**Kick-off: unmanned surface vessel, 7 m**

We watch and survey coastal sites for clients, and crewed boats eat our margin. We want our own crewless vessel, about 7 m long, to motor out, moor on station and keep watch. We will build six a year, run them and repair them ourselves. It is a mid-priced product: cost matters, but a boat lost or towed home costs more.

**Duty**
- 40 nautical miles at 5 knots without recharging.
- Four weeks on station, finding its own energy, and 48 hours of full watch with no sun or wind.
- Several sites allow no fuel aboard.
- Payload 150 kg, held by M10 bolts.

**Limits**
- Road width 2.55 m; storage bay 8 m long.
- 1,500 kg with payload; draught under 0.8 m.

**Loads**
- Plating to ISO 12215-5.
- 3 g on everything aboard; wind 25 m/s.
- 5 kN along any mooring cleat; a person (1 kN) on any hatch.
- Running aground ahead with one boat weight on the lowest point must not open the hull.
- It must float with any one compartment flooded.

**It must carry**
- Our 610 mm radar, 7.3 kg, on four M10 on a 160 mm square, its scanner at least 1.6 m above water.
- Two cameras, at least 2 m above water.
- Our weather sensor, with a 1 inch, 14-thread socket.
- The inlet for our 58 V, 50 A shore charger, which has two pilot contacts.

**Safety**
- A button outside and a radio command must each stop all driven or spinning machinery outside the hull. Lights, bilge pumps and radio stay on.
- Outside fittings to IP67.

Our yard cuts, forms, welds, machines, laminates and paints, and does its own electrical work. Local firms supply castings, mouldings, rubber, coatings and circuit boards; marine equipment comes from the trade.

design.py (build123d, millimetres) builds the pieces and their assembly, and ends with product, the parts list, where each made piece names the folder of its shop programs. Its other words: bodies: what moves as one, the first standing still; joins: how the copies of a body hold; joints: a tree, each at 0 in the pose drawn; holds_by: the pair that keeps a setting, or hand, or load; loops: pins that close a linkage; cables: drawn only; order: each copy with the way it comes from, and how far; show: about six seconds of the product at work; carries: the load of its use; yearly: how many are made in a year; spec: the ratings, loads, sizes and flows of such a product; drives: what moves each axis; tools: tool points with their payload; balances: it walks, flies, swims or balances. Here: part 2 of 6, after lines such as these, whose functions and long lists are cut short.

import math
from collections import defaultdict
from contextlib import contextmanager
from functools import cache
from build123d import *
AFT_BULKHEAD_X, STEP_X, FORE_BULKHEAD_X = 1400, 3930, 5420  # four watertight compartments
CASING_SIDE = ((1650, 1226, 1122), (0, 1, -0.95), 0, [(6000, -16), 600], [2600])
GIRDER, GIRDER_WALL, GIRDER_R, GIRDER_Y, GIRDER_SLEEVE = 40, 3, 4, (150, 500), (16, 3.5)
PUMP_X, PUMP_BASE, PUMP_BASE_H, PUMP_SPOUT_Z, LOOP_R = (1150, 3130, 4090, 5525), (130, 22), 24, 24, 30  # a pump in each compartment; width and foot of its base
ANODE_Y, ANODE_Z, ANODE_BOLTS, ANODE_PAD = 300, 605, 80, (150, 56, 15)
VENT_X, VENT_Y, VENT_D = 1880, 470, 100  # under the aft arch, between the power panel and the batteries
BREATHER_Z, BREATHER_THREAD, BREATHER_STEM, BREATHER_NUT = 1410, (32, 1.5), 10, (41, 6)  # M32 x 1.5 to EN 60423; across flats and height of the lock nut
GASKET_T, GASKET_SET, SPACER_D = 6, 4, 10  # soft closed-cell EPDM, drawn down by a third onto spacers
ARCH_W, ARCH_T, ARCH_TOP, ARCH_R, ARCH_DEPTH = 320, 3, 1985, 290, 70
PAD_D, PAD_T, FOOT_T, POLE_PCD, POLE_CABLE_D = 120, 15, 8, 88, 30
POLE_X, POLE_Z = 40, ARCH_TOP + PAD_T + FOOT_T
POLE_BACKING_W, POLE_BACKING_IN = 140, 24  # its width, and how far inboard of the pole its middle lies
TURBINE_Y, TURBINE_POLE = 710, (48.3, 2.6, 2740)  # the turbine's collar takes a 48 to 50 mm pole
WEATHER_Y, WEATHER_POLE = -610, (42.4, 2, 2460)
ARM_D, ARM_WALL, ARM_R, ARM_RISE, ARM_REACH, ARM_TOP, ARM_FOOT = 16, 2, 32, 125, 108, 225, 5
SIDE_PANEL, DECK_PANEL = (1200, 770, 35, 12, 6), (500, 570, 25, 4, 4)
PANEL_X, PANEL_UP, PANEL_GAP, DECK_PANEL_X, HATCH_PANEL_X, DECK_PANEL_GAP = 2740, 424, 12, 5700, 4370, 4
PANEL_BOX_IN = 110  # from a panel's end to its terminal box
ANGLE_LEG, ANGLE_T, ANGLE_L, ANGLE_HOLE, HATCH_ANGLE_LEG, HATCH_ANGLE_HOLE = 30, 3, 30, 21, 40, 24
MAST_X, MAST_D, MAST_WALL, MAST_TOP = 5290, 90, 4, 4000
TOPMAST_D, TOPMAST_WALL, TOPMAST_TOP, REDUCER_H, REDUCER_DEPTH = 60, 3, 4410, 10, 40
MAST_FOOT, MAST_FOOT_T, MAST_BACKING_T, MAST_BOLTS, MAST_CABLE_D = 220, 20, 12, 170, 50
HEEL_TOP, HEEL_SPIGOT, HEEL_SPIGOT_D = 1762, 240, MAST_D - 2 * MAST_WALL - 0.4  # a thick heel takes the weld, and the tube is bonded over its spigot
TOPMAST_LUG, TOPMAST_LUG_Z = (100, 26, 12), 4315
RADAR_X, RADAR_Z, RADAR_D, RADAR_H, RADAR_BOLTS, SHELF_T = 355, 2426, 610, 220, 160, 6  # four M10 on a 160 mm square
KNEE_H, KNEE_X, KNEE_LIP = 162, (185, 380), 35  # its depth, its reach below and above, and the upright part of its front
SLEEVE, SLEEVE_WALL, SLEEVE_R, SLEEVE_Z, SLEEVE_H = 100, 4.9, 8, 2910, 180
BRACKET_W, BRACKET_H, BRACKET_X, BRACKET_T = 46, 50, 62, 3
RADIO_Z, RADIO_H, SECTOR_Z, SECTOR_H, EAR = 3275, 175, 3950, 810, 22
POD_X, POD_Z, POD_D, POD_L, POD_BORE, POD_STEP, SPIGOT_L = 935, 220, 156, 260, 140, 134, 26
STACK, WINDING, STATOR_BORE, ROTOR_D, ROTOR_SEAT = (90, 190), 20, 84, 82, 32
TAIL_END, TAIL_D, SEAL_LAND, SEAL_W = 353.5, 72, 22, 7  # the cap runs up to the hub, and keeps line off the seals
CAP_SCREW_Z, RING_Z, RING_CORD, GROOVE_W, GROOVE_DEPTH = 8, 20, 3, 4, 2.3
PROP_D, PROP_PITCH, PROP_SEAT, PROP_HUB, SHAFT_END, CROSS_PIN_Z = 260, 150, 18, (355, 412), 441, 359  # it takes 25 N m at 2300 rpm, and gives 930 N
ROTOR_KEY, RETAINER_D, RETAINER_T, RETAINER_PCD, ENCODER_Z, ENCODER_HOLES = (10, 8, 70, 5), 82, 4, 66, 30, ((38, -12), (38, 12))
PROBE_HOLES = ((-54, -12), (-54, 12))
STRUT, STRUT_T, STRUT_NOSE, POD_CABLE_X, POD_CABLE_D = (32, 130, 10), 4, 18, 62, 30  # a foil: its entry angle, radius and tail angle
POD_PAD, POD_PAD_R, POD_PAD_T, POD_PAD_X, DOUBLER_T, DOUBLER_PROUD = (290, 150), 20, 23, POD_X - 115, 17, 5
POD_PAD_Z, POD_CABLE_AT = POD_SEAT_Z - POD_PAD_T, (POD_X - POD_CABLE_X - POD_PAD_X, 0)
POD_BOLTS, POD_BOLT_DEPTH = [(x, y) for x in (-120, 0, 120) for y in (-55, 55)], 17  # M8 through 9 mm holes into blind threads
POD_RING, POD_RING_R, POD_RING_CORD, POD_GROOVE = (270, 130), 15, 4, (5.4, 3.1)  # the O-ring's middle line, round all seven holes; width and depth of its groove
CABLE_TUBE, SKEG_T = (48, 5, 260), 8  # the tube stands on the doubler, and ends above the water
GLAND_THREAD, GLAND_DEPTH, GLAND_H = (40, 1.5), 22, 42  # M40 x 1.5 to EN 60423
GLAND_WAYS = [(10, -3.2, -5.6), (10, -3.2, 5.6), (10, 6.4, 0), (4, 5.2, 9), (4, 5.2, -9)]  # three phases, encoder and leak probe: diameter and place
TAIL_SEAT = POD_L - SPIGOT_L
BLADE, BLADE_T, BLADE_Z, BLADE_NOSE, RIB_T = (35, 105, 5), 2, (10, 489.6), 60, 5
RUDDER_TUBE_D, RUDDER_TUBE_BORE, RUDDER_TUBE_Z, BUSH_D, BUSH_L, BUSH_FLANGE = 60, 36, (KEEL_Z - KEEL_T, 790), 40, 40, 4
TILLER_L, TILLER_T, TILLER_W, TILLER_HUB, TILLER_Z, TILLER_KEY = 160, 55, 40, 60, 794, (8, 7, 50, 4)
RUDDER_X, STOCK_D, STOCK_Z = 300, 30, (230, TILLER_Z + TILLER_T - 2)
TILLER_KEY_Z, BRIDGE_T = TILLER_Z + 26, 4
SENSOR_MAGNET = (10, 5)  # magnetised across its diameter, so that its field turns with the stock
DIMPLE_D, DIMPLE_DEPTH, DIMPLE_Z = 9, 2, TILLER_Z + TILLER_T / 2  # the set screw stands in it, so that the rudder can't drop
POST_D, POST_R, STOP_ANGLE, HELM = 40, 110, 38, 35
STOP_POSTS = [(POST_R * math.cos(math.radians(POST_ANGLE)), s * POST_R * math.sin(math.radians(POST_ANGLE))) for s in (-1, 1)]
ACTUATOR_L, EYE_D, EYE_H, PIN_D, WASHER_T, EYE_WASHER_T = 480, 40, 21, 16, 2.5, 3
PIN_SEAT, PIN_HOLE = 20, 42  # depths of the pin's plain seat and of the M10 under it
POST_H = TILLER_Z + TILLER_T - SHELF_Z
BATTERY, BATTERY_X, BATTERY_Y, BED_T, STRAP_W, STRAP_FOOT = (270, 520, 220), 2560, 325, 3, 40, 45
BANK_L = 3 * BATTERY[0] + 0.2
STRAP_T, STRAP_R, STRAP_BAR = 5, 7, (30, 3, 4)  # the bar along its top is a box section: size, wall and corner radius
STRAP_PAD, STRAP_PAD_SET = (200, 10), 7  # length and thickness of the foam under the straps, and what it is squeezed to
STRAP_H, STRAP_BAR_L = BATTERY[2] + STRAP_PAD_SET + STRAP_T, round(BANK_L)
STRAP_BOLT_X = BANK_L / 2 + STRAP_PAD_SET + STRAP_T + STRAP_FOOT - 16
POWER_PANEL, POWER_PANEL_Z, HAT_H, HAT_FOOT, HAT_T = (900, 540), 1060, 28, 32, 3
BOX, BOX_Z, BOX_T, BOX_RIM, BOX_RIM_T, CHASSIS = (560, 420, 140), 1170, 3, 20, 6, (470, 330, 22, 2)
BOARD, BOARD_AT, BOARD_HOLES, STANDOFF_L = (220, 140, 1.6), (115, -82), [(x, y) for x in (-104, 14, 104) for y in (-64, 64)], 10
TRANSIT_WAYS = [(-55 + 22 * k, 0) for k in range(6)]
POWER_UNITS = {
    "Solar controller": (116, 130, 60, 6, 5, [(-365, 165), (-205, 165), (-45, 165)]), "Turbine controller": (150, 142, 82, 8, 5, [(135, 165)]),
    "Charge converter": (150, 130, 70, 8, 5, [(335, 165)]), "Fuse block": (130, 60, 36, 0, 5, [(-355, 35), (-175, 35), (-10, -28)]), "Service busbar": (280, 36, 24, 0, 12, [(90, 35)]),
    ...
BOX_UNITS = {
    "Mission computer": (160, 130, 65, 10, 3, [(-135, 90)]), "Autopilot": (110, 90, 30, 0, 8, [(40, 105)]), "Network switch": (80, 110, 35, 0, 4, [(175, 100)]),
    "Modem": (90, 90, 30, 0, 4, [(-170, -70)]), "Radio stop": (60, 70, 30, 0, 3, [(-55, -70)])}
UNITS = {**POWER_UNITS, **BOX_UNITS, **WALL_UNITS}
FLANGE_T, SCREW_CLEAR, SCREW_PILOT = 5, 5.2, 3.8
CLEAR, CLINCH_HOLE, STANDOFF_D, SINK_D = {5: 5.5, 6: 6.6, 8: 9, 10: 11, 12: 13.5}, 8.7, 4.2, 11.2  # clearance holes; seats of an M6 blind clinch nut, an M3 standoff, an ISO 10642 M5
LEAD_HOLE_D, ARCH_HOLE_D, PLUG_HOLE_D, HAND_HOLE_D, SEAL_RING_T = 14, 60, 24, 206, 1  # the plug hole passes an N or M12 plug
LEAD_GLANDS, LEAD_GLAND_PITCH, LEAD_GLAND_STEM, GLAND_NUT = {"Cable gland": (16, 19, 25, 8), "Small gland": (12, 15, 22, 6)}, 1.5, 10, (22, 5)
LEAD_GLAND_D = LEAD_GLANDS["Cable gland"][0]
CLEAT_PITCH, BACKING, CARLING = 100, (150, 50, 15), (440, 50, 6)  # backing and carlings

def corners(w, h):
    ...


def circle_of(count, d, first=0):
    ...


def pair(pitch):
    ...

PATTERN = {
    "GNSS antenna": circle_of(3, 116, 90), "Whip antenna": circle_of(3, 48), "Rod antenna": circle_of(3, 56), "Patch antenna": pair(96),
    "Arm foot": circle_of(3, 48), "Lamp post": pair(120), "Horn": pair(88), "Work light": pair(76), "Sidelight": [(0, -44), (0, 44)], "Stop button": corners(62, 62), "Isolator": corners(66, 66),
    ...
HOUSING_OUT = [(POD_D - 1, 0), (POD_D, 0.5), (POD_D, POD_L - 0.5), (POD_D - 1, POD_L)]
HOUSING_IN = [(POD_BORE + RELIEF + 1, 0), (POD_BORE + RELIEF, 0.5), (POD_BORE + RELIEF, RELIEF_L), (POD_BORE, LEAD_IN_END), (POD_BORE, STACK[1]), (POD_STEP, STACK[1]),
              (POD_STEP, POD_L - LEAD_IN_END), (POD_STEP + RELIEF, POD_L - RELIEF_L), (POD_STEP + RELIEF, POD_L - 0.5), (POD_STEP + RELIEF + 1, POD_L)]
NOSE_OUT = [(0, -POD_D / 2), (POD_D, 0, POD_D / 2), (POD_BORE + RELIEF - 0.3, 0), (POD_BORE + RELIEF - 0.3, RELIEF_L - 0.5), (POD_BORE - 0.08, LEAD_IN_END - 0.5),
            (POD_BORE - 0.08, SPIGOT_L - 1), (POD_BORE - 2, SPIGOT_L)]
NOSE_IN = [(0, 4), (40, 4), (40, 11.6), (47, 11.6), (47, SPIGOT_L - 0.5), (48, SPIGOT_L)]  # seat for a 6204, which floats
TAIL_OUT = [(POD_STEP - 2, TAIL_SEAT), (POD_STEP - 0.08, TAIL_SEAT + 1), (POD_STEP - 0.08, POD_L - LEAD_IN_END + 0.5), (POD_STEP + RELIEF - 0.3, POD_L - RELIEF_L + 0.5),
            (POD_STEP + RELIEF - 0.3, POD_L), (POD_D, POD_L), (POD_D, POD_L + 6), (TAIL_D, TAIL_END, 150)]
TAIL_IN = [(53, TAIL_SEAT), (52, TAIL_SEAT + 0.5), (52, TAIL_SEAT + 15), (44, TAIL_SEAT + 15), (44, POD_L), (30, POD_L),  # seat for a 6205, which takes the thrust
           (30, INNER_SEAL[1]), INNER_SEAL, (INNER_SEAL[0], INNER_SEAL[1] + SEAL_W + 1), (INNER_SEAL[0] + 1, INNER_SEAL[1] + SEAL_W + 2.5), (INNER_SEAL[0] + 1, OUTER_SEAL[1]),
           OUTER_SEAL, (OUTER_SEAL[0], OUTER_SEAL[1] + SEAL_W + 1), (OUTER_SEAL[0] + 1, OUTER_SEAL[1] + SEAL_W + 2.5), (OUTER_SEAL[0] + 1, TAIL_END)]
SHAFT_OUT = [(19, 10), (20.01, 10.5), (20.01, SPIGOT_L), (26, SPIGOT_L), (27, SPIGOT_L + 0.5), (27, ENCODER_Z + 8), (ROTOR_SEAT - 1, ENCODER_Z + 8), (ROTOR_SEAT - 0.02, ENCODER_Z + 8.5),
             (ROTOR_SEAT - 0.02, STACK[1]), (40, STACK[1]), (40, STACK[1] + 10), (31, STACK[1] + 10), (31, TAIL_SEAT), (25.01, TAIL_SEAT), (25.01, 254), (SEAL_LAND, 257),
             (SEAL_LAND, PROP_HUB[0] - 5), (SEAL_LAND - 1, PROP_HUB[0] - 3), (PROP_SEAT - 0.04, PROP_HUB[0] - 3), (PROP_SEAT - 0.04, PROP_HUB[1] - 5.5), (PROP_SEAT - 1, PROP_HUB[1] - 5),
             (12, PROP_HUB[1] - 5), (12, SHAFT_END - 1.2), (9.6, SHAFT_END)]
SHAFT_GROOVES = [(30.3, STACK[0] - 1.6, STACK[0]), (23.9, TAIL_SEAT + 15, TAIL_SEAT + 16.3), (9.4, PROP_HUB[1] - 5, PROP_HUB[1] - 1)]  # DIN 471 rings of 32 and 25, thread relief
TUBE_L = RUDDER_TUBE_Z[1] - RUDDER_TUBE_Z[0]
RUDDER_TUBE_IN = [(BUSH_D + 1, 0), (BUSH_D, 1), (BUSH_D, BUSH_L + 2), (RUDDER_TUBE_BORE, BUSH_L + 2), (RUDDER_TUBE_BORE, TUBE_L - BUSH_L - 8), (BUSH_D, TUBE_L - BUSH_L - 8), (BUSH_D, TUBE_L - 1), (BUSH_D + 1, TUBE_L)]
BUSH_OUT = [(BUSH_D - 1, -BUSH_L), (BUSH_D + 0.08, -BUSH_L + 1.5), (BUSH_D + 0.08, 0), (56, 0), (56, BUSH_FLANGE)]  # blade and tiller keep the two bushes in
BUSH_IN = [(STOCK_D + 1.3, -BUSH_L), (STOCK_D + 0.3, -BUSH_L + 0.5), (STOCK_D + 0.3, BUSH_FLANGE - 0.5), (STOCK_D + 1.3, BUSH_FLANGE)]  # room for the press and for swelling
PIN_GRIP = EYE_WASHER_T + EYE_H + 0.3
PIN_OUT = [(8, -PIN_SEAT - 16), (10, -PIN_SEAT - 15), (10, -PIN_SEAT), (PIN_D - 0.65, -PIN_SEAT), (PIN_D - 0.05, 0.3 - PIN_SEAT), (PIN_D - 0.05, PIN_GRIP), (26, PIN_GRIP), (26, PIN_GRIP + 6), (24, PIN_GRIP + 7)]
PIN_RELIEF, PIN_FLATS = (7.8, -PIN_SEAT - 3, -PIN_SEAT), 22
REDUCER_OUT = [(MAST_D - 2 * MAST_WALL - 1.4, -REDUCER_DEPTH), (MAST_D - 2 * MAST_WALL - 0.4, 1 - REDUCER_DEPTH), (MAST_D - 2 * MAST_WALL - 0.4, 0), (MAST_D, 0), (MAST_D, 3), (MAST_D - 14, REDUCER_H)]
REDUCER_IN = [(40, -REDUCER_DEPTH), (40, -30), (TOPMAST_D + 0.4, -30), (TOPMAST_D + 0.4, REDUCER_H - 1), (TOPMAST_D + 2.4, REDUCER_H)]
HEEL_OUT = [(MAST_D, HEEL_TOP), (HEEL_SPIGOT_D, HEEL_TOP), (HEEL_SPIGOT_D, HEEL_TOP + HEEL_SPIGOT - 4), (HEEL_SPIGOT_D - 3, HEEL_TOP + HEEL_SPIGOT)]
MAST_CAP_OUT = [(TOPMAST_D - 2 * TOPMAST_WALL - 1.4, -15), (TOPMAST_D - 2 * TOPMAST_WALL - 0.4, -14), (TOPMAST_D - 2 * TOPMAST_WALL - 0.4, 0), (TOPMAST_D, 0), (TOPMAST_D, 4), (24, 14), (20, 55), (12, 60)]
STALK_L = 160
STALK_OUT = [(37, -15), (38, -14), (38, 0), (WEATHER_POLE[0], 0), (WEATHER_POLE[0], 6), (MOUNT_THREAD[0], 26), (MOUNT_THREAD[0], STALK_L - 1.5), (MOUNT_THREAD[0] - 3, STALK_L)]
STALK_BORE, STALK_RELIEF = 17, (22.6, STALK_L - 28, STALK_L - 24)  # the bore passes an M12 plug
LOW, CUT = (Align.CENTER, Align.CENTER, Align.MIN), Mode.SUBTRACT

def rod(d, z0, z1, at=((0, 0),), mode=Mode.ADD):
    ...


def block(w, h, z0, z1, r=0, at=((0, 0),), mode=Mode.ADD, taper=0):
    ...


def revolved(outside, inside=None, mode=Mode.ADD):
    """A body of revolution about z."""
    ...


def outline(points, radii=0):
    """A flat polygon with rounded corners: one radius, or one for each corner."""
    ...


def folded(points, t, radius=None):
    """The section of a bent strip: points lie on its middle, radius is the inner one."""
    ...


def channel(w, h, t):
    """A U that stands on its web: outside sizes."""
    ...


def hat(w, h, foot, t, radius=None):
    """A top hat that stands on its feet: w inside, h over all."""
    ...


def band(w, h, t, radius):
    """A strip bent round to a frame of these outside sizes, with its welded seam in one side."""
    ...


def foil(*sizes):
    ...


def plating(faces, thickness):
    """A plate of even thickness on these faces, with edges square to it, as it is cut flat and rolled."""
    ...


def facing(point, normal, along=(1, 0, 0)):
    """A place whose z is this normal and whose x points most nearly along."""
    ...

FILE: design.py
def make_carling(radius=None):
    """A flat bar on edge beside a cleat's backing; its top edge follows the plate."""
    half, depth, thickness = CARLING[0] / 2, *CARLING[1:]
    sag = half * half / 2 / radius if radius else 0
    with BuildPart() as carling:
        with BuildSketch():
            with BuildLine():
                Polyline((-half, -sag), (-half, -sag - 10), (-half / 2, -depth), (half / 2, -depth), (half, -sag - 10), (half, -sag))
                ThreePointArc((half, -sag), (0, 0), (-half, -sag)) if radius else Line((half, 0), (-half, 0))
            make_face()
        extrude(amount=thickness / 2, both=True)
    return carling.part


STERN_R = CASING_SIDE[3][0][0]


def make_panel_bracket(leg=ANGLE_LEG):
    with BuildPart() as bracket:
        with BuildSketch(Plane.YZ):
            Rectangle(leg, ANGLE_T, align=Align.MIN)
            Rectangle(ANGLE_T, leg, align=Align.MIN)
        extrude(amount=ANGLE_L / 2, both=True)
        with Locations(Pos(0, 0, ANGLE_HOLE + leg - ANGLE_LEG) * Rot(-90, 0, 0)):
            rod(SCREW_CLEAR, 0, ANGLE_T, mode=CUT)
    return bracket.part


def make_hatch_bracket():
    with BuildPart() as bracket:
        add(make_panel_bracket(HATCH_ANGLE_LEG))
        rod(CLEAR[5], 0, ANGLE_T, [(0, HATCH_ANGLE_HOLE)], CUT)
    return bracket.part


# ================================================================ poles
def tube(d, wall, z0, z1):
    with BuildPart() as length:
        rod(d, z0, z1)
        rod(d - 2 * wall, z0, z1, mode=CUT)
    return length.part


def make_pole_pad():
    with BuildPart() as pad:
        rod(PAD_D, 0, PAD_T)
        rod(POLE_CABLE_D, 0, PAD_T, mode=CUT)
        rod(CLEAR[8], 0, PAD_T, circle_of(4, POLE_PCD, 45), CUT)
    return pad.part


def make_pole_backing():  # it spans the arch from front to back
    with BuildPart() as backing:
        block(ARCH_W - 2 * ARCH_T - 0.4, POLE_BACKING_W, 0, PAD_T, 8, [(POLE_X, -POLE_BACKING_IN)])
        rod(POLE_CABLE_D, 0, PAD_T, mode=CUT)
        rod(8, 0, PAD_T, circle_of(4, POLE_PCD, 45), CUT)
    return backing.part


def make_pole_foot():
    with BuildPart() as foot:
        rod(PAD_D - 4, 0, FOOT_T)
        rod(POLE_CABLE_D, 0, FOOT_T, mode=CUT)
        rod(CLEAR[8], 0, FOOT_T, circle_of(4, POLE_PCD, 45), CUT)
    return foot.part


def make_turbine_pole():
    return tube(*TURBINE_POLE[:2], 0, TURBINE_POLE[2] - POLE_Z)


def make_weather_pole():
    return tube(*WEATHER_POLE[:2], 0, WEATHER_POLE[2] - POLE_Z)


def groove(d, z0, z1):
    revolved([(200, z0), (200, z1)], [(d, z0), (d, z1)], CUT)


def make_weather_stalk():
    with BuildPart() as stalk:
        revolved(STALK_OUT)
        groove(*STALK_RELIEF)
        rod(STALK_BORE, -20, STALK_L, mode=CUT)
    return stalk.part


def make_arm_foot():
    with BuildPart() as foot:
        rod(66, 0, ARM_FOOT)
        rod(ARM_D - 2 * ARM_WALL, 0, ARM_FOOT, mode=CUT)
        rod(SCREW_CLEAR, 0, ARM_FOOT, PATTERN["Arm foot"], CUT)
    return foot.part


def make_antenna_arm():
    with BuildPart() as arm:
        with BuildLine(Plane.YZ) as path:
            FilletPolyline((0, 0), (0, ARM_RISE), (ARM_REACH, ARM_RISE), (ARM_REACH, ARM_TOP), radius=ARM_R)
        with BuildSketch():
            Circle(ARM_D / 2)
            Circle(ARM_D / 2 - ARM_WALL, mode=CUT)
        sweep(path=path.line)
    return arm.part


# ================================================================ mast
def make_mast_foot(length=MAST_FOOT, width=MAST_FOOT, thickness=MAST_FOOT_T):
    with BuildPart() as foot:
        block(length, width, 0, thickness, 15)
        rod(MAST_CABLE_D, 0, thickness, mode=CUT)
        rod(CLEAR[12], 0, thickness, corners(MAST_BOLTS, MAST_BOLTS), CUT)
    return foot.part


def make_mast_backing():  # it spans from frame E to the fore bulkhead
    return make_mast_foot(2 * (FORE_BULKHEAD_X - MAST_X) / MAST_SEAT.z_axis.direction.Z - 0.1, MAST_FOOT + 30, MAST_BACKING_T)


def on_mast(z, bearing):
    """A place on the mast, z outward; the bearing runs from the bow to port."""
    return Rot(0, 0, bearing) * Pos(MAST_D / 2, 0, z) * Rot(0, 90, 0)


MAST_PORTS = {"radar data": on_mast(RADAR_Z - 300, 0), "radar supply": on_mast(RADAR_Z - 250, 0), "bow camera": on_mast(SLEEVE_Z - 190, 0), "radio": on_mast(RADIO_Z - RADIO_H / 2 - 155, 0)}
MAST_GLANDS = {"radar data": "Cable gland", "radar supply": "Small gland", "bow camera": "Small gland", "radio": "Cable gland"}
SIDE_CAMERA_PORT = on_mast(SLEEVE_Z, -90)  # under the camera's sealed junction box
HEEL_PORTS, HEEL_SCREWS = [on_mast(z, 90) for z in (1660, 1620)], [on_mast(HEEL_TOP + HEEL_SPIGOT / 2, bearing) for bearing in (90, 180)]


def make_mast_heel():
    with BuildPart() as heel:
        revolved([(MAST_D, MAST_HEEL.position.Z - 20), *HEEL_OUT])
        rod(MAST_CABLE_D, 0, MAST_TOP, mode=CUT)
        split(bisect_by=Plane(Pos(-MAST_X, 0, 0) * MAST_HEEL))
        with Locations(*HEEL_PORTS):
            rod(LEAD_GLAND_D, -MAST_D / 2, 1, mode=CUT)
        with Locations(*HEEL_SCREWS):
            rod(5, -MAST_D / 2, 0, mode=CUT)
    return heel.part


def countersink():
    revolved([(CLEAR[5], -14), (CLEAR[5], (CLEAR[5] - SINK_D) / 2), (SINK_D, 0)], mode=CUT)


def make_mast_tube():
    with BuildPart() as mast:
        add(tube(MAST_D, MAST_WALL, HEEL_TOP, MAST_TOP))
        for name, at in MAST_PORTS.items():
            with Locations(at):
                rod(LEAD_GLANDS[MAST_GLANDS[name]][0], -10, 1, mode=CUT)
        with Locations(SIDE_CAMERA_PORT):
            rod(LEAD_HOLE_D, -10, 1, mode=CUT)
        with Locations(*HEEL_SCREWS):
            countersink()
    return mast.part


def make_topmast_lug():
    length, reach, thickness = TOPMAST_LUG
    with BuildPart() as lug:
        extrude(outline([(0, -length / 2), (reach, -length / 2), (reach, length / 2), (0, length / 2)], [0, 12, 12, 0]), thickness / 2, both=True)
    return lug.part


def make_mast_reducer():
    with BuildPart() as reducer:
        revolved(REDUCER_OUT, REDUCER_IN)
    return reducer.part


def make_topmast():
    return tube(TOPMAST_D, TOPMAST_WALL, MAST_TOP + REDUCER_IN[1][1], TOPMAST_TOP)


def make_mast_cap():
    with BuildPart() as cap:
        revolved(MAST_CAP_OUT)
    return cap.part


def make_radar_knee():
    with BuildPart() as knee:
        extrude(outline([(-12, 0), (-12, -KNEE_H), (KNEE_X[0], -KNEE_H), (KNEE_X[1], -KNEE_LIP), (KNEE_X[1], 0)], [0, 6, 0, 2 * BRACKET_T, 0]), BRACKET_T / 2, both=True)
    return knee.part


def make_knee_face():
    """A bent strip between the fronts of the two knees."""
    x = KNEE_X[1] - BRACKET_T / 2
    with BuildPart() as face:
        extrude(Plane.XZ * folded([(KNEE_X[0], 2 - KNEE_H), (x, 1 - KNEE_LIP), (x, -1)], BRACKET_T), MAST_D / 2, both=True)
    return face.part


def make_radar_shelf():
    half = [(10, MAST_D / 2 + 12), (RADAR_X - 130, MAST_D / 2 + 12), (RADAR_X - 100, RADAR_BOLTS / 2 + 22), (RADAR_X + 102, RADAR_BOLTS / 2 + 22)]
    with BuildPart() as shelf:
        extrude(outline(half + [(x, -y) for x, y in half[::-1]], 6), SHELF_T, dir=(0, 0, 1))
        rod(MAST_D + 0.4, 0, SHELF_T, mode=CUT)
        rod(CLEAR[10], 0, SHELF_T, [(RADAR_X + x, y) for x, y in corners(RADAR_BOLTS, RADAR_BOLTS)], CUT)
        rod(24, 0, SHELF_T, [(RADAR_X - 130, 0)], CUT)
    return shelf.part


CAMERA_FACES = [Rot(0, 0, bearing) * facing((SLEEVE / 2, 0, 0), (1, 0, 0), (0, 1, 0)) for bearing in (0, -90)]


def make_camera_sleeve():
    with BuildPart() as sleeve:
        block(SLEEVE, SLEEVE, -SLEEVE_H / 2, SLEEVE_H / 2, SLEEVE_R)
        block(SLEEVE - 2 * SLEEVE_WALL, SLEEVE - 2 * SLEEVE_WALL, -SLEEVE_H / 2, SLEEVE_H / 2, SLEEVE_R - SLEEVE_WALL, mode=CUT)
        with Locations(*CAMERA_FACES):
            rod(SCREW_PILOT, -8, 0, PATTERN["Camera box"], CUT)
        with Locations(CAMERA_FACES[1]):
            rod(LEAD_HOLE_D, -8, 0, mode=CUT)
    return sleeve.part


def make_mast_bracket(d=MAST_D):
    """A channel whose legs are notched to sit on a tube of diameter d; z = 0 is its face."""
    depth = round(BRACKET_X - math.sqrt(d * d / 4 - (BRACKET_W / 2 - BRACKET_T) ** 2))
    with BuildPart() as bracket:
        extrude(Plane.YZ * channel(BRACKET_H, depth, BRACKET_T).mirror(Plane.XZ), BRACKET_W / 2, both=True)
        with Locations(Pos(0, 0, -BRACKET_X) * Rot(90, 0, 0)):
            rod(d, -BRACKET_H, BRACKET_H, mode=CUT)
        rod(SCREW_PILOT, -BRACKET_T, 0, mode=CUT)
    return bracket.part


def make_topmast_bracket():
    return make_mast_bracket(TOPMAST_D)


# ================================================================ pod drive
def radial(z):
    """The six screws round one end of the housing."""
    return [Rot(0, 0, 30 + 60 * k) * Pos(POD_D / 2, 0, z) * Rot(0, 90, 0) for k in range(6)]


NOSE_SCREWS, TAIL_SCREWS = radial(CAP_SCREW_Z), radial(POD_L - CAP_SCREW_Z)
NOSE_GROOVE = (POD_BORE - 2 * GROOVE_DEPTH, RING_Z - GROOVE_W / 2, RING_Z + GROOVE_W / 2)
TAIL_GROOVE = (POD_STEP - 2 * GROOVE_DEPTH, POD_L - RING_Z - GROOVE_W / 2, POD_L - RING_Z + GROOVE_W / 2)
CAP_THREAD_END = 25


def make_pod_housing():
    with BuildPart() as housing:
        revolved(HOUSING_OUT, HOUSING_IN)
        with Locations(*NOSE_SCREWS, *TAIL_SCREWS):
            countersink()
        with Locations(Pos(0, 0, POD_CABLE_X) * Rot(0, 90, 0)):
            rod(POD_CABLE_D, 0, POD_D, mode=CUT)
    return housing.part


def make_nose_cap():
    with BuildPart() as cap:
        revolved(NOSE_OUT, NOSE_IN)
        groove(*NOSE_GROOVE)
        with Locations(*NOSE_SCREWS):
            rod(5, -CAP_THREAD_END, 0, mode=CUT)
        rod(3, SPIGOT_L - 10, SPIGOT_L, ENCODER_HOLES + PROBE_HOLES, CUT)
    return cap.part


def make_tail_cap():
    with BuildPart() as cap:
        revolved(TAIL_OUT, TAIL_IN)
        groove(*TAIL_GROOVE)
        with Locations(*TAIL_SCREWS):
            rod(5, -CAP_THREAD_END, 0, mode=CUT)
        rod(5, TAIL_SEAT, TAIL_SEAT + 13, circle_of(4, RETAINER_PCD), CUT)
    return cap.part


def make_bearing_retainer():
    with BuildPart() as ring:
        rod(RETAINER_D, 0, RETAINER_T)
        rod(44, 0, RETAINER_T, mode=CUT)
        rod(CLEAR[5], 0, RETAINER_T, circle_of(4, RETAINER_PCD), CUT)
    return ring.part


def keyway(key, d, z):
    """A round-ended seat for a DIN 6885 key, on the +x side of a shaft."""
    with BuildSketch(Plane.YZ.offset(d / 2 - key[3]).shift_origin((d / 2 - key[3], 0, z))) as slot:
        SlotOverall(key[2], key[0], rotation=90)
    extrude(slot.sketch, d, mode=CUT)


ROTOR_KEY_Z, CROSS_PIN_D = sum(STACK) / 2, 6


def make_pod_shaft():
    with BuildPart() as shaft:
        revolved(SHAFT_OUT)
        for sizes in SHAFT_GROOVES:
            groove(*sizes)
        keyway(ROTOR_KEY, ROTOR_SEAT, ROTOR_KEY_Z)
        with Locations(Pos(0, 0, CROSS_PIN_Z) * Rot(0, 90, 0)):
            rod(CROSS_PIN_D, -20, 20, mode=CUT)
    return shaft.part


def make_strut_skin(side):
    core = Solid.extrude((Pos(POD_X - STRUT_NOSE, 0, POD_Z) * Rot(0, 0, 180) * foil(*STRUT)), (0, 0, POD_PAD_Z - POD_Z))
    core = core - Solid.make_cylinder(POD_D / 2, 400, Plane((POD_X + 50, 0, POD_Z), z_dir=(-1, 0, 0)))
    with BuildPart() as skin:
        add(plating([f for f in core.faces() if f.normal_at().Y * side > 0.5 and abs(f.normal_at().Z) < 0.01], STRUT_T))
    return skin.part


def make_pod_skeg():
    root = POD_Z - POD_D / 2
    with BuildPart() as skeg:
        extrude(Plane.XZ * outline([(-35, root), (-POD_L + 30, root), (-POD_L - 15, 0), (-POD_L + 75, 0)], [0, 0, 8, 25]), SKEG_T / 2, both=True)
    return skeg.part


def pod_plate(z0, z1, cable_d):
    with BuildPart() as plate:
        block(*POD_PAD, z0, z1, POD_PAD_R)
        rod(cable_d, z0, z1, [POD_CABLE_AT], CUT)
    return plate.part


def make_pod_pad():
    width, depth = POD_GROOVE
    with BuildPart() as pad:
        add(pod_plate(0, POD_PAD_T, POD_CABLE_D))
        with BuildSketch(Plane.XY.offset(POD_PAD_T)):
            for off, mode in ((width, Mode.ADD), (-width, CUT)):
                RectangleRounded(POD_RING[0] + off, POD_RING[1] + off, POD_RING_R + off / 2, mode=mode)
        extrude(amount=-depth, mode=CUT)
        rod(8, POD_PAD_T - POD_BOLT_DEPTH, POD_PAD_T, POD_BOLTS, CUT)
    return pad.part


def make_pod_doubler():
    with BuildPart() as doubler:
        add(pod_plate(0, DOUBLER_T, CABLE_TUBE[0] - 2 * CABLE_TUBE[1]))
        rod(CLEAR[8], 0, DOUBLER_T, POD_BOLTS, CUT)
    return doubler.part


GLAND_RELIEF = (GLAND_THREAD[0] + 0.4, CABLE_TUBE[2] - GLAND_DEPTH, CABLE_TUBE[2] - GLAND_DEPTH + 4)


def make_cable_tube():
    with BuildPart() as standpipe:
        add(tube(*CABLE_TUBE[:2], 0, CABLE_TUBE[2]))
        rod(GLAND_THREAD[0], CABLE_TUBE[2] - GLAND_DEPTH, CABLE_TUBE[2], mode=CUT)
        rod(*GLAND_RELIEF, mode=CUT)
    return standpipe.part


# ================================================================ steering
def make_rudder_stock():
    with BuildPart() as stock:
        rod(STOCK_D, *STOCK_Z)
        chamfer(stock.edges().sort_by(Axis.Z)[-1], 1)
        keyway(TILLER_KEY, STOCK_D, TILLER_KEY_Z)
        with Locations(Pos(0, STOCK_D / 2, DIMPLE_Z) * Rot(-90, 0, 0)):
            rod(DIMPLE_D, -DIMPLE_DEPTH, 1, mode=CUT)
    return stock.part


def blade_section():
    return Pos(BLADE_NOSE, 0, 0) * Rot(0, 0, 180) * foil(*BLADE)


def make_rudder_rib(bored=True):
    with BuildPart() as rib:
        extrude(blade_section(), RIB_T, dir=(0, 0, 1))
        split(bisect_by=Plane.YZ.offset(-180))
        if bored:
            rod(STOCK_D + 0.3, 0, RIB_T, mode=CUT)
    return rib.part


def make_rudder_sole():
    return make_rudder_rib(False)


def make_rudder_skin():
    core = Solid.extrude(blade_section().moved(Pos(0, 0, (BLADE_Z[0] - BLADE_Z[1]) / 2)), (0, 0, BLADE_Z[1] - BLADE_Z[0]))
    with BuildPart() as skin:
        add(plating([f for f in core.faces() if f.normal_at().Y > 0.5], BLADE_T))
    return skin.part


def make_rudder_tube():
    with BuildPart() as housing:
        revolved([(RUDDER_TUBE_D, 0), (RUDDER_TUBE_D, TUBE_L)], RUDDER_TUBE_IN)
    return housing.part


def make_rudder_bush():
    with BuildPart() as bush:
        revolved(BUSH_OUT, BUSH_IN)
    return bush.part


def tiller_outline():
    with BuildSketch() as shape:
        Circle(TILLER_HUB / 2)
        with Locations((TILLER_L / 2, 0)):
            SlotCenterToCenter(TILLER_L, TILLER_W)
        fillet([v for v in shape.vertices() if 1 < v.X < TILLER_HUB / 2], 12)
    return shape.face()


TILLER_KEYWAY = STOCK_D / 2 + 3.3


def pin_hole(top, at):
    rod(PIN_D, top - PIN_SEAT, top, [at], CUT)
    rod(10, top - PIN_HOLE, top, [at], CUT)


def make_tiller():
    with BuildPart() as tiller:
        extrude(tiller_outline(), TILLER_T, dir=(0, 0, 1))
        revolved([(STOCK_D + 1, 0), (STOCK_D + 0.02, 0.5), (STOCK_D + 0.02, TILLER_T)], mode=CUT)
        block(TILLER_KEYWAY, TILLER_KEY[0], 0, TILLER_T, 0, [(TILLER_KEYWAY / 2, 0)], CUT)
        pin_hole(TILLER_T, (TILLER_L, 0))
        with Locations(Pos(0, 0, TILLER_T / 2) * Rot(-90, 0, 0)):
            rod(8, 0, TILLER_HUB, mode=CUT)
    return tiller.part


def make_steering_post():
    with BuildPart() as post:
        rod(POST_D, 0, POST_H)
        chamfer(post.edges().sort_by(Axis.Z)[-1], 1)
        pin_hole(POST_H, (0, 0))
    return post.part


def make_eye_pin():
    with BuildPart() as pin:
        revolved(PIN_OUT)
        groove(*PIN_RELIEF)
        block(30, 6, PIN_GRIP + 2, PIN_GRIP + 8, 0, [(0, s * (PIN_FLATS / 2 + 3)) for s in (-1, 1)], CUT)
    return pin.part

def make_sensor_bridge():
    (x, y) = STOP_POSTS[1]
    with BuildPart() as bridge:
        extrude(outline([(x + 20, y + 20), (x - 20, y + 20), (-25, 40), (-25, -40), (x - 20, -y - 20), (x + 20, -y - 20)], 8), BRIDGE_T, dir=(0, 0, 1))
        rod(CLEAR[10], 0, BRIDGE_T, STOP_POSTS, CUT)
        rod(20, 0, BRIDGE_T, mode=CUT)
        rod(SCREW_PILOT, 0, BRIDGE_T, [(v, u) for u, v in PATTERN["Rudder sensor"]], CUT)
    return bridge.part


# ================================================================ beds, panel and box
def make_battery_bed():
    with BuildPart() as bed:
        extrude(Plane.YZ * channel(BATTERY[1] + 4 * BED_T, 30, BED_T), STRAP_BOLT_X + 20, both=True)
        rod(CLEAR[8], 0, BED_T, corners(2 * STRAP_BOLT_X, GIRDER_Y[1] - GIRDER_Y[0]), CUT)
    return bed.part


def make_battery_strap():
    with BuildPart() as strap:
        extrude(Plane.XZ * hat(BANK_L + 2 * STRAP_PAD_SET, STRAP_H, STRAP_FOOT, STRAP_T, STRAP_R), STRAP_W / 2, both=True)
        with BuildSketch(), Locations(*pair(2 * STRAP_BOLT_X)):
            SlotCenterToCenter(6, CLEAR[8])
        extrude(amount=STRAP_T, mode=CUT)
    return strap.part


def make_strap_bar():
    """It stiffens the strap, so that this presses on the middle battery as on the outer two."""
    size, wall, radius = STRAP_BAR
    with BuildPart() as bar:
        with BuildSketch(Plane.YZ):
            RectangleRounded(size, size, radius)
            RectangleRounded(size - 2 * wall, size - 2 * wall, radius - wall, mode=CUT)
        extrude(amount=STRAP_BAR_L / 2, both=True)
    return bar.part


def make_strap_pad():
    with BuildPart() as pad:
        block(STRAP_PAD[0], STRAP_W, 0, STRAP_PAD[1])
    return pad.part


POWER_BOLTS = [(x, s * (POWER_PANEL[1] / 2 + HAT_FOOT - 9)) for x in (-400, 0, 400) for s in (-1, 1)]
BOX_BOLTS = corners(BOX[0] - 100, BOX[1] + 2 * BOX_RIM + 40)
LID_SCREWS = [(x, s * (BOX[1] + BOX_RIM) / 2) for x in (-240, -80, 80, 240) for s in (-1, 1)] + [(s * (BOX[0] + BOX_RIM) / 2, y) for y in (-140, 0, 140) for s in (-1, 1)]
BOX_TRANSITS = [facing((x, -BOX[1] / 2, 85), (0, -1, 0)) for x in (-168, 0, 168)]
STANDOFFS = [(BOARD_AT[0] + x, BOARD_AT[1] + y) for x, y in BOARD_HOLES]


def pilots(units):
    return [(x + u, y + v) for name, sizes in units.items() for x, y in sizes[-1] for u, v in PATTERN[name]]


def make_power_panel():
    with BuildPart() as panel:
        extrude(Plane.YZ * hat(POWER_PANEL[1], HAT_H, HAT_FOOT, HAT_T), POWER_PANEL[0] / 2, both=True)
        rod(CLEAR[6], 0, HAT_T, POWER_BOLTS, CUT)
        rod(SCREW_PILOT, 10, HAT_H, pilots(POWER_UNITS), CUT)
    return panel.part


def make_box_back():
    with BuildPart() as back:
        block(BOX[0] + 16, BOX[1] + 2 * BOX_RIM + 64, 0, BOX_T, 12)
        rod(CLEAR[6], 0, BOX_T, BOX_BOLTS, CUT)
    return back.part


def make_box_wall():
    with BuildPart() as wall:
        extrude(band(*BOX[:2], BOX_T, 25), BOX[2], dir=(0, 0, 1))
        with Locations(*(Pos(0, 0, -BOX_T) * at for at in BOX_TRANSITS)):
            rod(SCREW_PILOT, -BOX_T, 0, PATTERN["Cable transit"], CUT)
            rod(18, -BOX_T, 0, TRANSIT_WAYS, CUT)
    return wall.part


def box_ring(thickness, hole_d, open_=True):
    with BuildPart() as ring:
        block(BOX[0] + 2 * BOX_RIM, BOX[1] + 2 * BOX_RIM, 0, thickness, 40)
        if open_:
            block(BOX[0] - 2 * BOX_T - 6, BOX[1] - 2 * BOX_T - 6, 0, thickness, 22, mode=CUT)
        rod(hole_d, 0, thickness, LID_SCREWS, CUT)
    return ring.part


def make_box_rim():
    return box_ring(BOX_RIM_T, 5)


def make_box_gasket():
    return box_ring(GASKET_T, SPACER_D)


def make_box_lid():
    return box_ring(BOX_T, CLEAR[5], False)


def make_box_chassis():
    with BuildPart() as chassis:
        extrude(Plane.YZ * hat(*CHASSIS[1:3], 18, CHASSIS[3]), CHASSIS[0] / 2, both=True)
        rod(SCREW_PILOT, 10, 30, pilots(BOX_UNITS), CUT)
        rod(STANDOFF_D, 10, 30, STANDOFFS, CUT)
    return chassis.part


def make_stop_board():
    with BuildPart() as board:
        block(*BOARD[:2], 0, BOARD[2])
        rod(3.2, 0, BOARD[2], BOARD_HOLES, CUT)
    return board.part


# ================================================================ standard parts
HEXAGON = {5: (8, 3.5, 4.7, 6.2), 6: (10, 4, 5.2, 7), 8: (13, 5.3, 6.8, 9.2), 10: (16, 6.4, 8.4, 11.4), 12: (18, 7.5, 10.8, 14.4)}  # across flats, bolt head, nut, nut with its insert


def hexagon(across, z0, z1, mode=Mode.ADD):
    extrude(Pos(0, 0, z0) * outline(circle_of(6, across / math.cos(math.pi / 6))), z1 - z0, dir=(0, 0, 1), mode=mode)


@cache
def make_hex_bolt(d, length):
    with BuildPart() as bolt:
        revolved([(d - 1.2, -length), (d, 0.6 - length), (d, 0)])
        hexagon(HEXAGON[d][0], 0, HEXAGON[d][1])
    return bolt.part


@cache
def make_lock_nut(d):
    across, _, height, overall = HEXAGON[d]
    with BuildPart() as nut:
        hexagon(across, 0, height)
        revolved([(0.94 * across, height), (0.8 * across, overall)])
        rod(d, 0, overall, mode=CUT)
    return nut.part


def make_socket_screw(d, length):
    with BuildPart() as screw:
        revolved([(0.77 * d, -length), (d, 0.12 * d - length), (d, 0), (1.5 * d + 1, 0), (1.5 * d + 1, d)])
        hexagon(0.8 * d, 0.45 * d, d, CUT)
    return screw.part


def make_button_screw(d, length):
    head = {5: 9.5, 6: 10.5}[d]
    with BuildPart() as screw:
        revolved([(d - 1.2, -length), (d, 0.6 - length), (d, 0), (head, 0), (head, 0.08 * d), (0.8 * d, 0.55 * d, d)])
        hexagon(0.6 * d, 0.2 * d, d, CUT)
    return screw.part


def make_countersunk_screw(length):  # M5
    with BuildPart() as screw:
        revolved([(4, -length), (5, 0.5 - length), (5, -3.1), (SINK_D, 0)])
        hexagon(3, -2, 0, CUT)
    return screw.part


def make_set_screw(d, length):
    with BuildPart() as screw:
        revolved([(d - 1.2, -length), (d, 0.6 - length), (d, 0)])
        hexagon(d / 2, -0.39 * length, 0, CUT)
    return screw.part


def make_tapping_screw(d, length):
    with BuildPart() as screw:
        revolved([(0.2 * d, -length), (d, 0.8 * d - length), (d, 0), (1.9 * d, 0), (1.9 * d, 0.48 * d), (1.27 * d, 0.83 * d)])
    return screw.part


def make_ring(bore, outside, width):
    return tube(outside, (outside - bore) / 2, 0, width)


def make_bearing_ring(bore, outside, width):
    with BuildPart() as ring:
        revolved([(outside - 1, 0), (outside, 0.5), (outside, width - 0.5), (outside - 1, width)], [(bore + 1, 0), (bore, 0.5), (bore, width - 0.5), (bore + 1, width)])
    return ring.part


def make_cable_tie(d):
    with BuildPart() as tie:
        add(make_ring(d, d + 3, 8))
        block(6, 8, 0, 8, 1, [(0, d / 2 + 4.5)])
        block(1, 6, 0, 8, 0, [(-3.6, d / 2)], CUT)
    return tie.part


def make_lead_gland(name):  # sealing washer, body, insert and cap nut are drawn as one piece, tightened on the cable
    thread, across, height, lead = LEAD_GLANDS[name]
    with BuildPart() as gland:
        rod(thread, -LEAD_GLAND_STEM, height / 2)
        rod(thread + 7, 0, 2)
        hexagon(across, 2, 7)
        hexagon(across, 10, height - 6)
        revolved([(across - 1, height - 6), (lead + 4, height, 8)])
        rod(lead, -LEAD_GLAND_STEM, height, mode=CUT)
    return gland.part


def make_gland_nut(thread=LEAD_GLAND_D, across=GLAND_NUT[0], height=GLAND_NUT[1]):
    with BuildPart() as nut:
        hexagon(across, 0, height)
        rod(thread, 0, height, mode=CUT)
    return nut.part


def make_cable_bush(d, bore, length):
    with BuildPart() as bush:
        revolved([(d - 1, -length), (d + 0.6, 1.5 - length), (d + 0.6, 0)], [(bore, -length), (bore, 0)])
    return bush.part


def make_pod_gland():  # its insert is drawn squeezed, in one piece with body and nut
    with BuildPart() as gland:
        rod(GLAND_THREAD[0], -13, 0)
        rod(CABLE_TUBE[0], 0, 3)
        hexagon(46, 3, GLAND_H - 12)
        revolved([(45, GLAND_H - 12), (34, GLAND_H)])
        for d, x, y in GLAND_WAYS:
            rod(d, -13, GLAND_H, [(x, y)], CUT)
    return gland.part


def make_hatch_knob():
    with BuildPart() as knob:
        revolved([(14, 0), (10, 8), (10, 22), (16, 28), (12, 34)])
        rod(5, 0, 16, mode=CUT)
    return knob.part


def make_clinch_nut():  # M6, blind
    with BuildPart() as nut:
        revolved([(CLINCH_HOLE, -0.9), (CLINCH_HOLE, 0), (11, 0), (11, 11)])
        rod(6, -0.9, 9, mode=CUT)
    return nut.part


def make_o_ring(bore):
    with BuildPart() as ring:
        Torus((bore + RING_CORD) / 2, RING_CORD / 2)
    return ring.part


def make_pod_gasket():
    """An O-ring as it lies in the pad's oblong groove; z = 0 is the groove's floor."""
    with BuildSketch(Plane.XY.offset(POD_RING_CORD / 2)) as middle:
        RectangleRounded(*POD_RING, POD_RING_R)
    line = middle.sketch.wire()
    with BuildPart() as ring:
        with BuildSketch(Plane(line @ 0, z_dir=line % 0)):
            Circle(POD_RING_CORD / 2)
        sweep(path=line)
    return ring.part


def make_shaft_seal(bore, outside):
    with BuildPart() as seal:
        revolved([(outside - 0.4, 0), (outside + 0.25, 1), (outside + 0.25, SEAL_W)], [(bore + 2, 0), (bore - 0.4, 4), (bore + 3, 6), (bore + 4, 2), (outside - 3, 2), (outside - 3, SEAL_W)])
    return seal.part


def make_circlip(bore, outside, thickness):
    with BuildPart() as clip:
        add(make_ring(bore, outside, thickness))
        block(outside / 2, 3, 0, thickness, 0, [(-outside / 2, 0)], CUT)
    return clip.part


def make_key(key):
    with BuildPart() as parallel:
        with BuildSketch():
            SlotOverall(key[2] - 0.1, key[0], rotation=90)
        extrude(amount=key[1])
    return parallel.part


def make_magnet():
    with BuildPart() as magnet:
        rod(SENSOR_MAGNET[0], 0, SENSOR_MAGNET[1])
    return magnet.part


def make_dowel(d, length):
    with BuildPart() as pin:
        revolved([(d - 1.2, 0), (d, 0.6), (d, length - 0.6), (d - 1.2, length)])
    return pin.part


# ================================================================ bought units: drive and steering
def make_stator():
    with BuildPart() as stator:
        rod(POD_BORE - 0.05, *STACK)
        revolved([(118, STACK[0] - WINDING), (130, STACK[0] - WINDING + 6), (130, STACK[1] + WINDING - 6), (118, STACK[1] + WINDING)])
        rod(STATOR_BORE, 0, POD_L, mode=CUT)
    return stator.part


def make_rotor():
    with BuildPart() as rotor:
        rod(ROTOR_D, *STACK)
        rod(ROTOR_SEAT, *STACK, mode=CUT)
        block(20, ROTOR_KEY[0] + 0.04, *STACK, 0, [(ROTOR_SEAT / 2 + 3.3 - 10, 0)], CUT)
    return rotor.part


def make_encoder_head():
    with BuildPart() as head:
        block(22, 36, 0, 3, 2, [(35, 0)])
        block(9, 14, 3, 12, 1, [(28.5, 0)])
        rod(3.4, 0, 3, ENCODER_HOLES, CUT)
    return head.part


def make_leak_probe():
    with BuildPart() as probe:
        block(16, 34, 0, 3, 2, [(-54, 0)])
        block(16, 12, 3, 12, 1, [(-57, 0)])
        rod(3.4, 0, 3, PROBE_HOLES, CUT)
    return probe.part


def make_propeller():
    middle = sum(PROP_HUB) / 2
    sections = []
    for r, chord, thick, skew in ((26, 46, 11, 0), (50, 62, 8, 0), (80, 80, 6, 4), (105, 72, 4, 11), (121, 46, 3, 18), (PROP_D / 2 - 3, 20, 2, 23)):
        angle = math.degrees(math.atan(PROP_PITCH / (math.tau * r)))
        sections.append(Plane.YZ.offset(r).location * Pos(skew, middle) * Rot(0, 0, -angle) * Wire([Edge.make_ellipse(chord / 2, thick / 2)]))
    with BuildPart() as propeller:
        revolved([(TAIL_D - 2, PROP_HUB[0]), (TAIL_D - 4, middle), (54, PROP_HUB[1])])
        with PolarLocations(0, 3):
            add(Solid.make_loft(sections))
        rod(PROP_SEAT, *PROP_HUB, mode=CUT)
        block(42, 6.1, PROP_HUB[0], CROSS_PIN_Z + 3.5, mode=CUT)
    return propeller.part


def make_shaft_anode():
    with BuildPart() as anode:
        revolved([(52, 0), (52, 8), (0, 58, 70)], [(28, 0), (28, 17), (12, 17), (12, 32), (0, 32)])
    return anode.part


def make_actuator_case():
    """From its anchor eye along +x."""
    with BuildPart() as case:
        rod(EYE_D, -EYE_H / 2, EYE_H / 2)
        block(30, 24, -EYE_H / 2, EYE_H / 2, 0, [(18, 0)])
        block(64, 124, -30, 30, 12, [(60, -32)])
        with Locations(Rot(0, 90, 0)):
            rod(42, 90, ACTUATOR_L - 130)
            rod(56, 90, 215, [(0, -62)])
            rod(30.2, 100, ACTUATOR_L - 150, mode=CUT)
            rod(20.1, 100, ACTUATOR_L - 130, mode=CUT)
        rod(PIN_D + 0.05, -EYE_H, EYE_H, mode=CUT)
    return case.part


def make_actuator_rod():
    with BuildPart() as ram:
        with Locations(Rot(0, 90, 0)):
            rod(20, 205, ACTUATOR_L - 26)
            rod(30, 205, 225)
            rod(14, ACTUATOR_L - 26, ACTUATOR_L - 10)
        rod(EYE_D, -EYE_H / 2, EYE_H / 2, [(ACTUATOR_L, 0)])
        rod(PIN_D + 0.05, -EYE_H, EYE_H, [(ACTUATOR_L, 0)], CUT)
    return ram.part


def flange(name, w, h=None, r=6):
    """A fitting's base, round or oblong, with its screw holes."""
    block(w, h, 0, FLANGE_T, r) if h else rod(w, 0, FLANGE_T)
    rod(SCREW_CLEAR, 0, FLANGE_T, PATTERN[name], CUT)


def make_rudder_sensor():
    with BuildPart() as sensor:
        flange("Rudder sensor", 90, 36, 12)
        rod(36, FLANGE_T, 24)
    return sensor.part


def make_hull_anode():
    with BuildPart() as anode:
        block(*ANODE_PAD[:2], 0, 24, 24, taper=12)
        rod(CLEAR[8], 0, 24, pair(ANODE_BOLTS), CUT)
        rod(24, 8, 24, pair(ANODE_BOLTS), CUT)
    return anode.part


def make_transducer():
    with BuildPart() as transducer:
        revolved([(66, -6), (75, 0), (51, 0), (51, 70), (30, 80)])
    return transducer.part


def make_transducer_nut():
    with BuildPart() as nut:
        rod(76, 0, 4)
        hexagon(64, 4, 16)
        rod(51, 0, 16, mode=CUT)
    return nut.part


# ================================================================ bought units: supply and electronics
STUD_H, BATTERY_POLES, BATTERY_SOCKETS, POLE_LEAD_H = 8, [(0, -70), (0, 70)], pair(140), 11


def terminals(w, h, d, fins, count, *_):
    return [((k + 0.5 - count / 2) * (w - 8) / count, 14 - h / 2) for k in range(count)]


def make_cased_unit(name):
    w, h, d, fins, count, _ = UNITS[name]
    with BuildPart() as unit:
        flange(name, w + 32, h, 5)
        block(w, h, FLANGE_T, d, 4)
        if fins:
            block((w - 20) / fins / 2, h - 34, d - 14, d, 0, [((k + 0.5 - fins / 2) * (w - 20) / fins, 17) for k in range(fins)], CUT)
        rod(min(16, (w - 8) / count - 3), d, d + STUD_H, terminals(w, h, d, fins, count))
    return unit.part


def make_battery():
    with BuildPart() as battery:
        block(*BATTERY[:2], 0, BATTERY[2], 10)
        fillet(battery.edges().group_by(Axis.Z)[-1], 5)
        block(BATTERY[0] - 40, 240, BATTERY[2] - 12, BATTERY[2], 10, mode=CUT)
        rod(24, BATTERY[2] - 12, BATTERY[2] + 6, BATTERY_POLES)
        rod(15, BATTERY[2] - 12, BATTERY[2], BATTERY_SOCKETS)  # data in and out
        block(110, 18, 150, 180, 0, [(0, s * BATTERY[1] / 2) for s in (-1, 1)], CUT)  # grips
    return battery.part


def make_pole_cover():
    """It grips the pole; z = 0 is the top of the battery."""
    with BuildPart() as cover:
        revolved([(46, -10), (46, 20), (38, 24)], [(23.6, -10), (23.6, 6), (36, 6), (36, 19), (0, 19), (0, 24)])
        with Locations(*(Pos(0, 0, POLE_LEAD_H) * Rot(0, 0, turn) * Rot(0, 90, 0) for turn in (0, 90))):
            rod(12.4, -25, 25, mode=CUT)
    return cover.part


def make_controller_fan():
    """It stands on the fins of the motor controller, and blows down between them."""
    d = UNITS["Motor controller"][2]
    with BuildPart() as fan, Locations((0, 22, 0)):
        block(92, 92, d, d + 25, 6)
        revolved([(88, d), (88, d + 22)], [(34, d), (34, d + 22)], CUT)
        block(6, 56, d + 22, d + 25, 2, [(10 * k, 0) for k in (-3, -2, 2, 3)], CUT)  # finger guard
        block(26, 6, d + 22, d + 25, 2, [(0, 10 * k) for k in (-3.6, -2.4, 2.4, 3.6)], CUT)
    return fan.part


def make_inspection_port():  # its lid unscrews; drawn shut as one piece
    with BuildPart() as port:
        flange("Inspection port", 252)
        rod(HAND_HOLE_D - 2, -14, 0)
        rod(HAND_HOLE_D - 10, -14, -4, mode=CUT)
        block(100, 12, FLANGE_T, 20, 4)
    return port.part


def make_cable_transit():  # each way has an insert of its cable's size, or a blank; drawn as plain holes
    with BuildPart() as transit:
        flange("Cable transit", 166, 56)
        block(136, 28, FLANGE_T, 24, 8)
        rod(17.6, -6, 0, TRANSIT_WAYS)
        rod(12, -6, 24, TRANSIT_WAYS, CUT)
    return transit.part


def make_bilge_pump():
    with BuildPart() as pump:
        flange("Bilge pump", 120, 66)
        revolved([(78, FLANGE_T), (78, 40), (64, 44), (64, 105), (50, 115)])
        block(30, 30, FLANGE_T, 62, 6, [(44, 0)])  # level switch
        with Locations(Pos(0, 0, PUMP_SPOUT_Z) * Rot(-90, 0, 0)):
            rod(19, 30, 70)
    return pump.part


def make_bilge_outlet():
    with BuildPart() as outlet:
        flange("Bilge outlet", 60)
        rod(19, -50, 0)
        rod(14, -50, FLANGE_T, mode=CUT)
    return outlet.part


def make_vented_loop():
    """A siphon breaker: y is up, and its two hose tails point down."""
    with BuildPart() as loop:
        with Locations(Pos(0, 0, 20)):
            Torus(LOOP_R, 9.5)
        block(100, 60, 0, 40, 0, [(0, -30)], CUT)
        with Locations(Pos(0, 0, 20) * Rot(90, 0, 0)):
            rod(19, 0, 120, pair(2 * LOOP_R))
            rod(16, -LOOP_R - 26, -LOOP_R)  # air valve
        block(2 * LOOP_R + 19, 80, 0, FLANGE_T, 6, [(0, -40)])
        block(8, 60, FLANGE_T, 14, 0, [(x, -40) for x, _ in pair(2 * LOOP_R)])
        rod(SCREW_CLEAR, 0, FLANGE_T, PATTERN["Vented loop"], CUT)
    return loop.part


def make_vent():  # the float that shuts it under water is not drawn
    with BuildPart() as vent:
        flange("Vent", 190)
        rod(120, FLANGE_T, 40)
        rod(VENT_D - 2, -40, 0)
        revolved([(150, 18), (150, 44), (0, 66, 160)])
        rod(VENT_D - 8, -40, 44, mode=CUT)
        revolved([(144, 18), (144, 42)], [(120, 18), (120, 42)], CUT)
        block(130, 40, 28, 40, mode=CUT)
    return vent.part


def make_breather():  # the watertight membrane under its cap is not drawn
    with BuildPart() as breather:
        rod(BREATHER_THREAD[0], -BREATHER_STEM, 0)
        rod(44, 0, 2)
        hexagon(BREATHER_NUT[0], 2, 10)
        rod(38, 10, 24)
        rod(24, -BREATHER_STEM, 20, mode=CUT)
        block(40, 12, 14, 20, mode=CUT)
    return breather.part


ISOLATOR_STUDS = pair(26)


def make_isolator():  # drawn switched on, as one piece
    with BuildPart() as isolator:
        flange("Isolator", 82, 82, 8)
        revolved([(68, FLANGE_T), (64, 22)])
        block(56, 16, 22, 42, 5)
        rod(50, -30, 0)
        rod(16, -44, -30, ISOLATOR_STUDS)
    return isolator.part


def make_stop_button():  # drawn released, as one piece
    with BuildPart() as button:
        flange("Stop button", 78, 78)
        block(48, 48, FLANGE_T, 36, 6)
        revolved([(22, 36), (22, 46), (40, 46), (40, 54), (0, 60, 45)])
    return button.part


# ================================================================ bought units: on deck
def make_panel_frame(length, width, depth, along, across):
    """The frame, with the white backsheet that shows between the cells."""
    with BuildPart() as frame:
        block(length, width, 0, depth)
        block(length - 24, width - 24, 0, depth, mode=CUT)
        block(length - 20, 8, depth - 2, depth - 0.5, 0, [(0, (width - 24) * (k / across - 0.5)) for k in range(1, across)])
        block(4, width - 20, depth - 2, depth - 0.5, 0, [((length - 24) * (k / along - 0.5), 0) for k in range(1, along)])
        with Locations(*(at * Pos(0, 0, ANGLE_HOLE - panel_gap(length)) * Rot(-90, 0, 0) for at in panel_brackets(length, width))):
            rod(SCREW_PILOT, 0, 16, mode=CUT)
    return frame.part


def panel_gap(length):
    return PANEL_GAP if length == SIDE_PANEL[0] else DECK_PANEL_GAP


def panel_brackets(length, width):
    count = round(length / 300)
    return [Rot(0, 0, turn) * Pos(300 * (k + 0.5 - count / 2), -width / 2 - ANGLE_T) for turn in (0, 180) for k in range(count)]


def make_panel_cells(length, width, depth, *_):
    with BuildPart() as cells:
        block(length - 24, width - 24, depth - 6, depth - 2)
        block(90, 70, depth - 18, depth - 6, 4, [(length / 2 - PANEL_BOX_IN, 0)])  # terminal box
    return cells.part


def make_cleat():
    with BuildPart() as cleat:
        with Locations(*pair(CLEAT_PITCH)):
            revolved([(36, 0), (36, 4), (24, 10), (22, 52)])
        with Locations(Pos(0, 0, 56) * Rot(0, 90, 0)):
            revolved([(10, -135), (16, -130), (26, -60), (26, 60), (16, 130), (10, 135)])
        rod(10.5, 0, 80, pair(CLEAT_PITCH), CUT)
        rod(17, 55, 80, pair(CLEAT_PITCH), CUT)
    return cleat.part
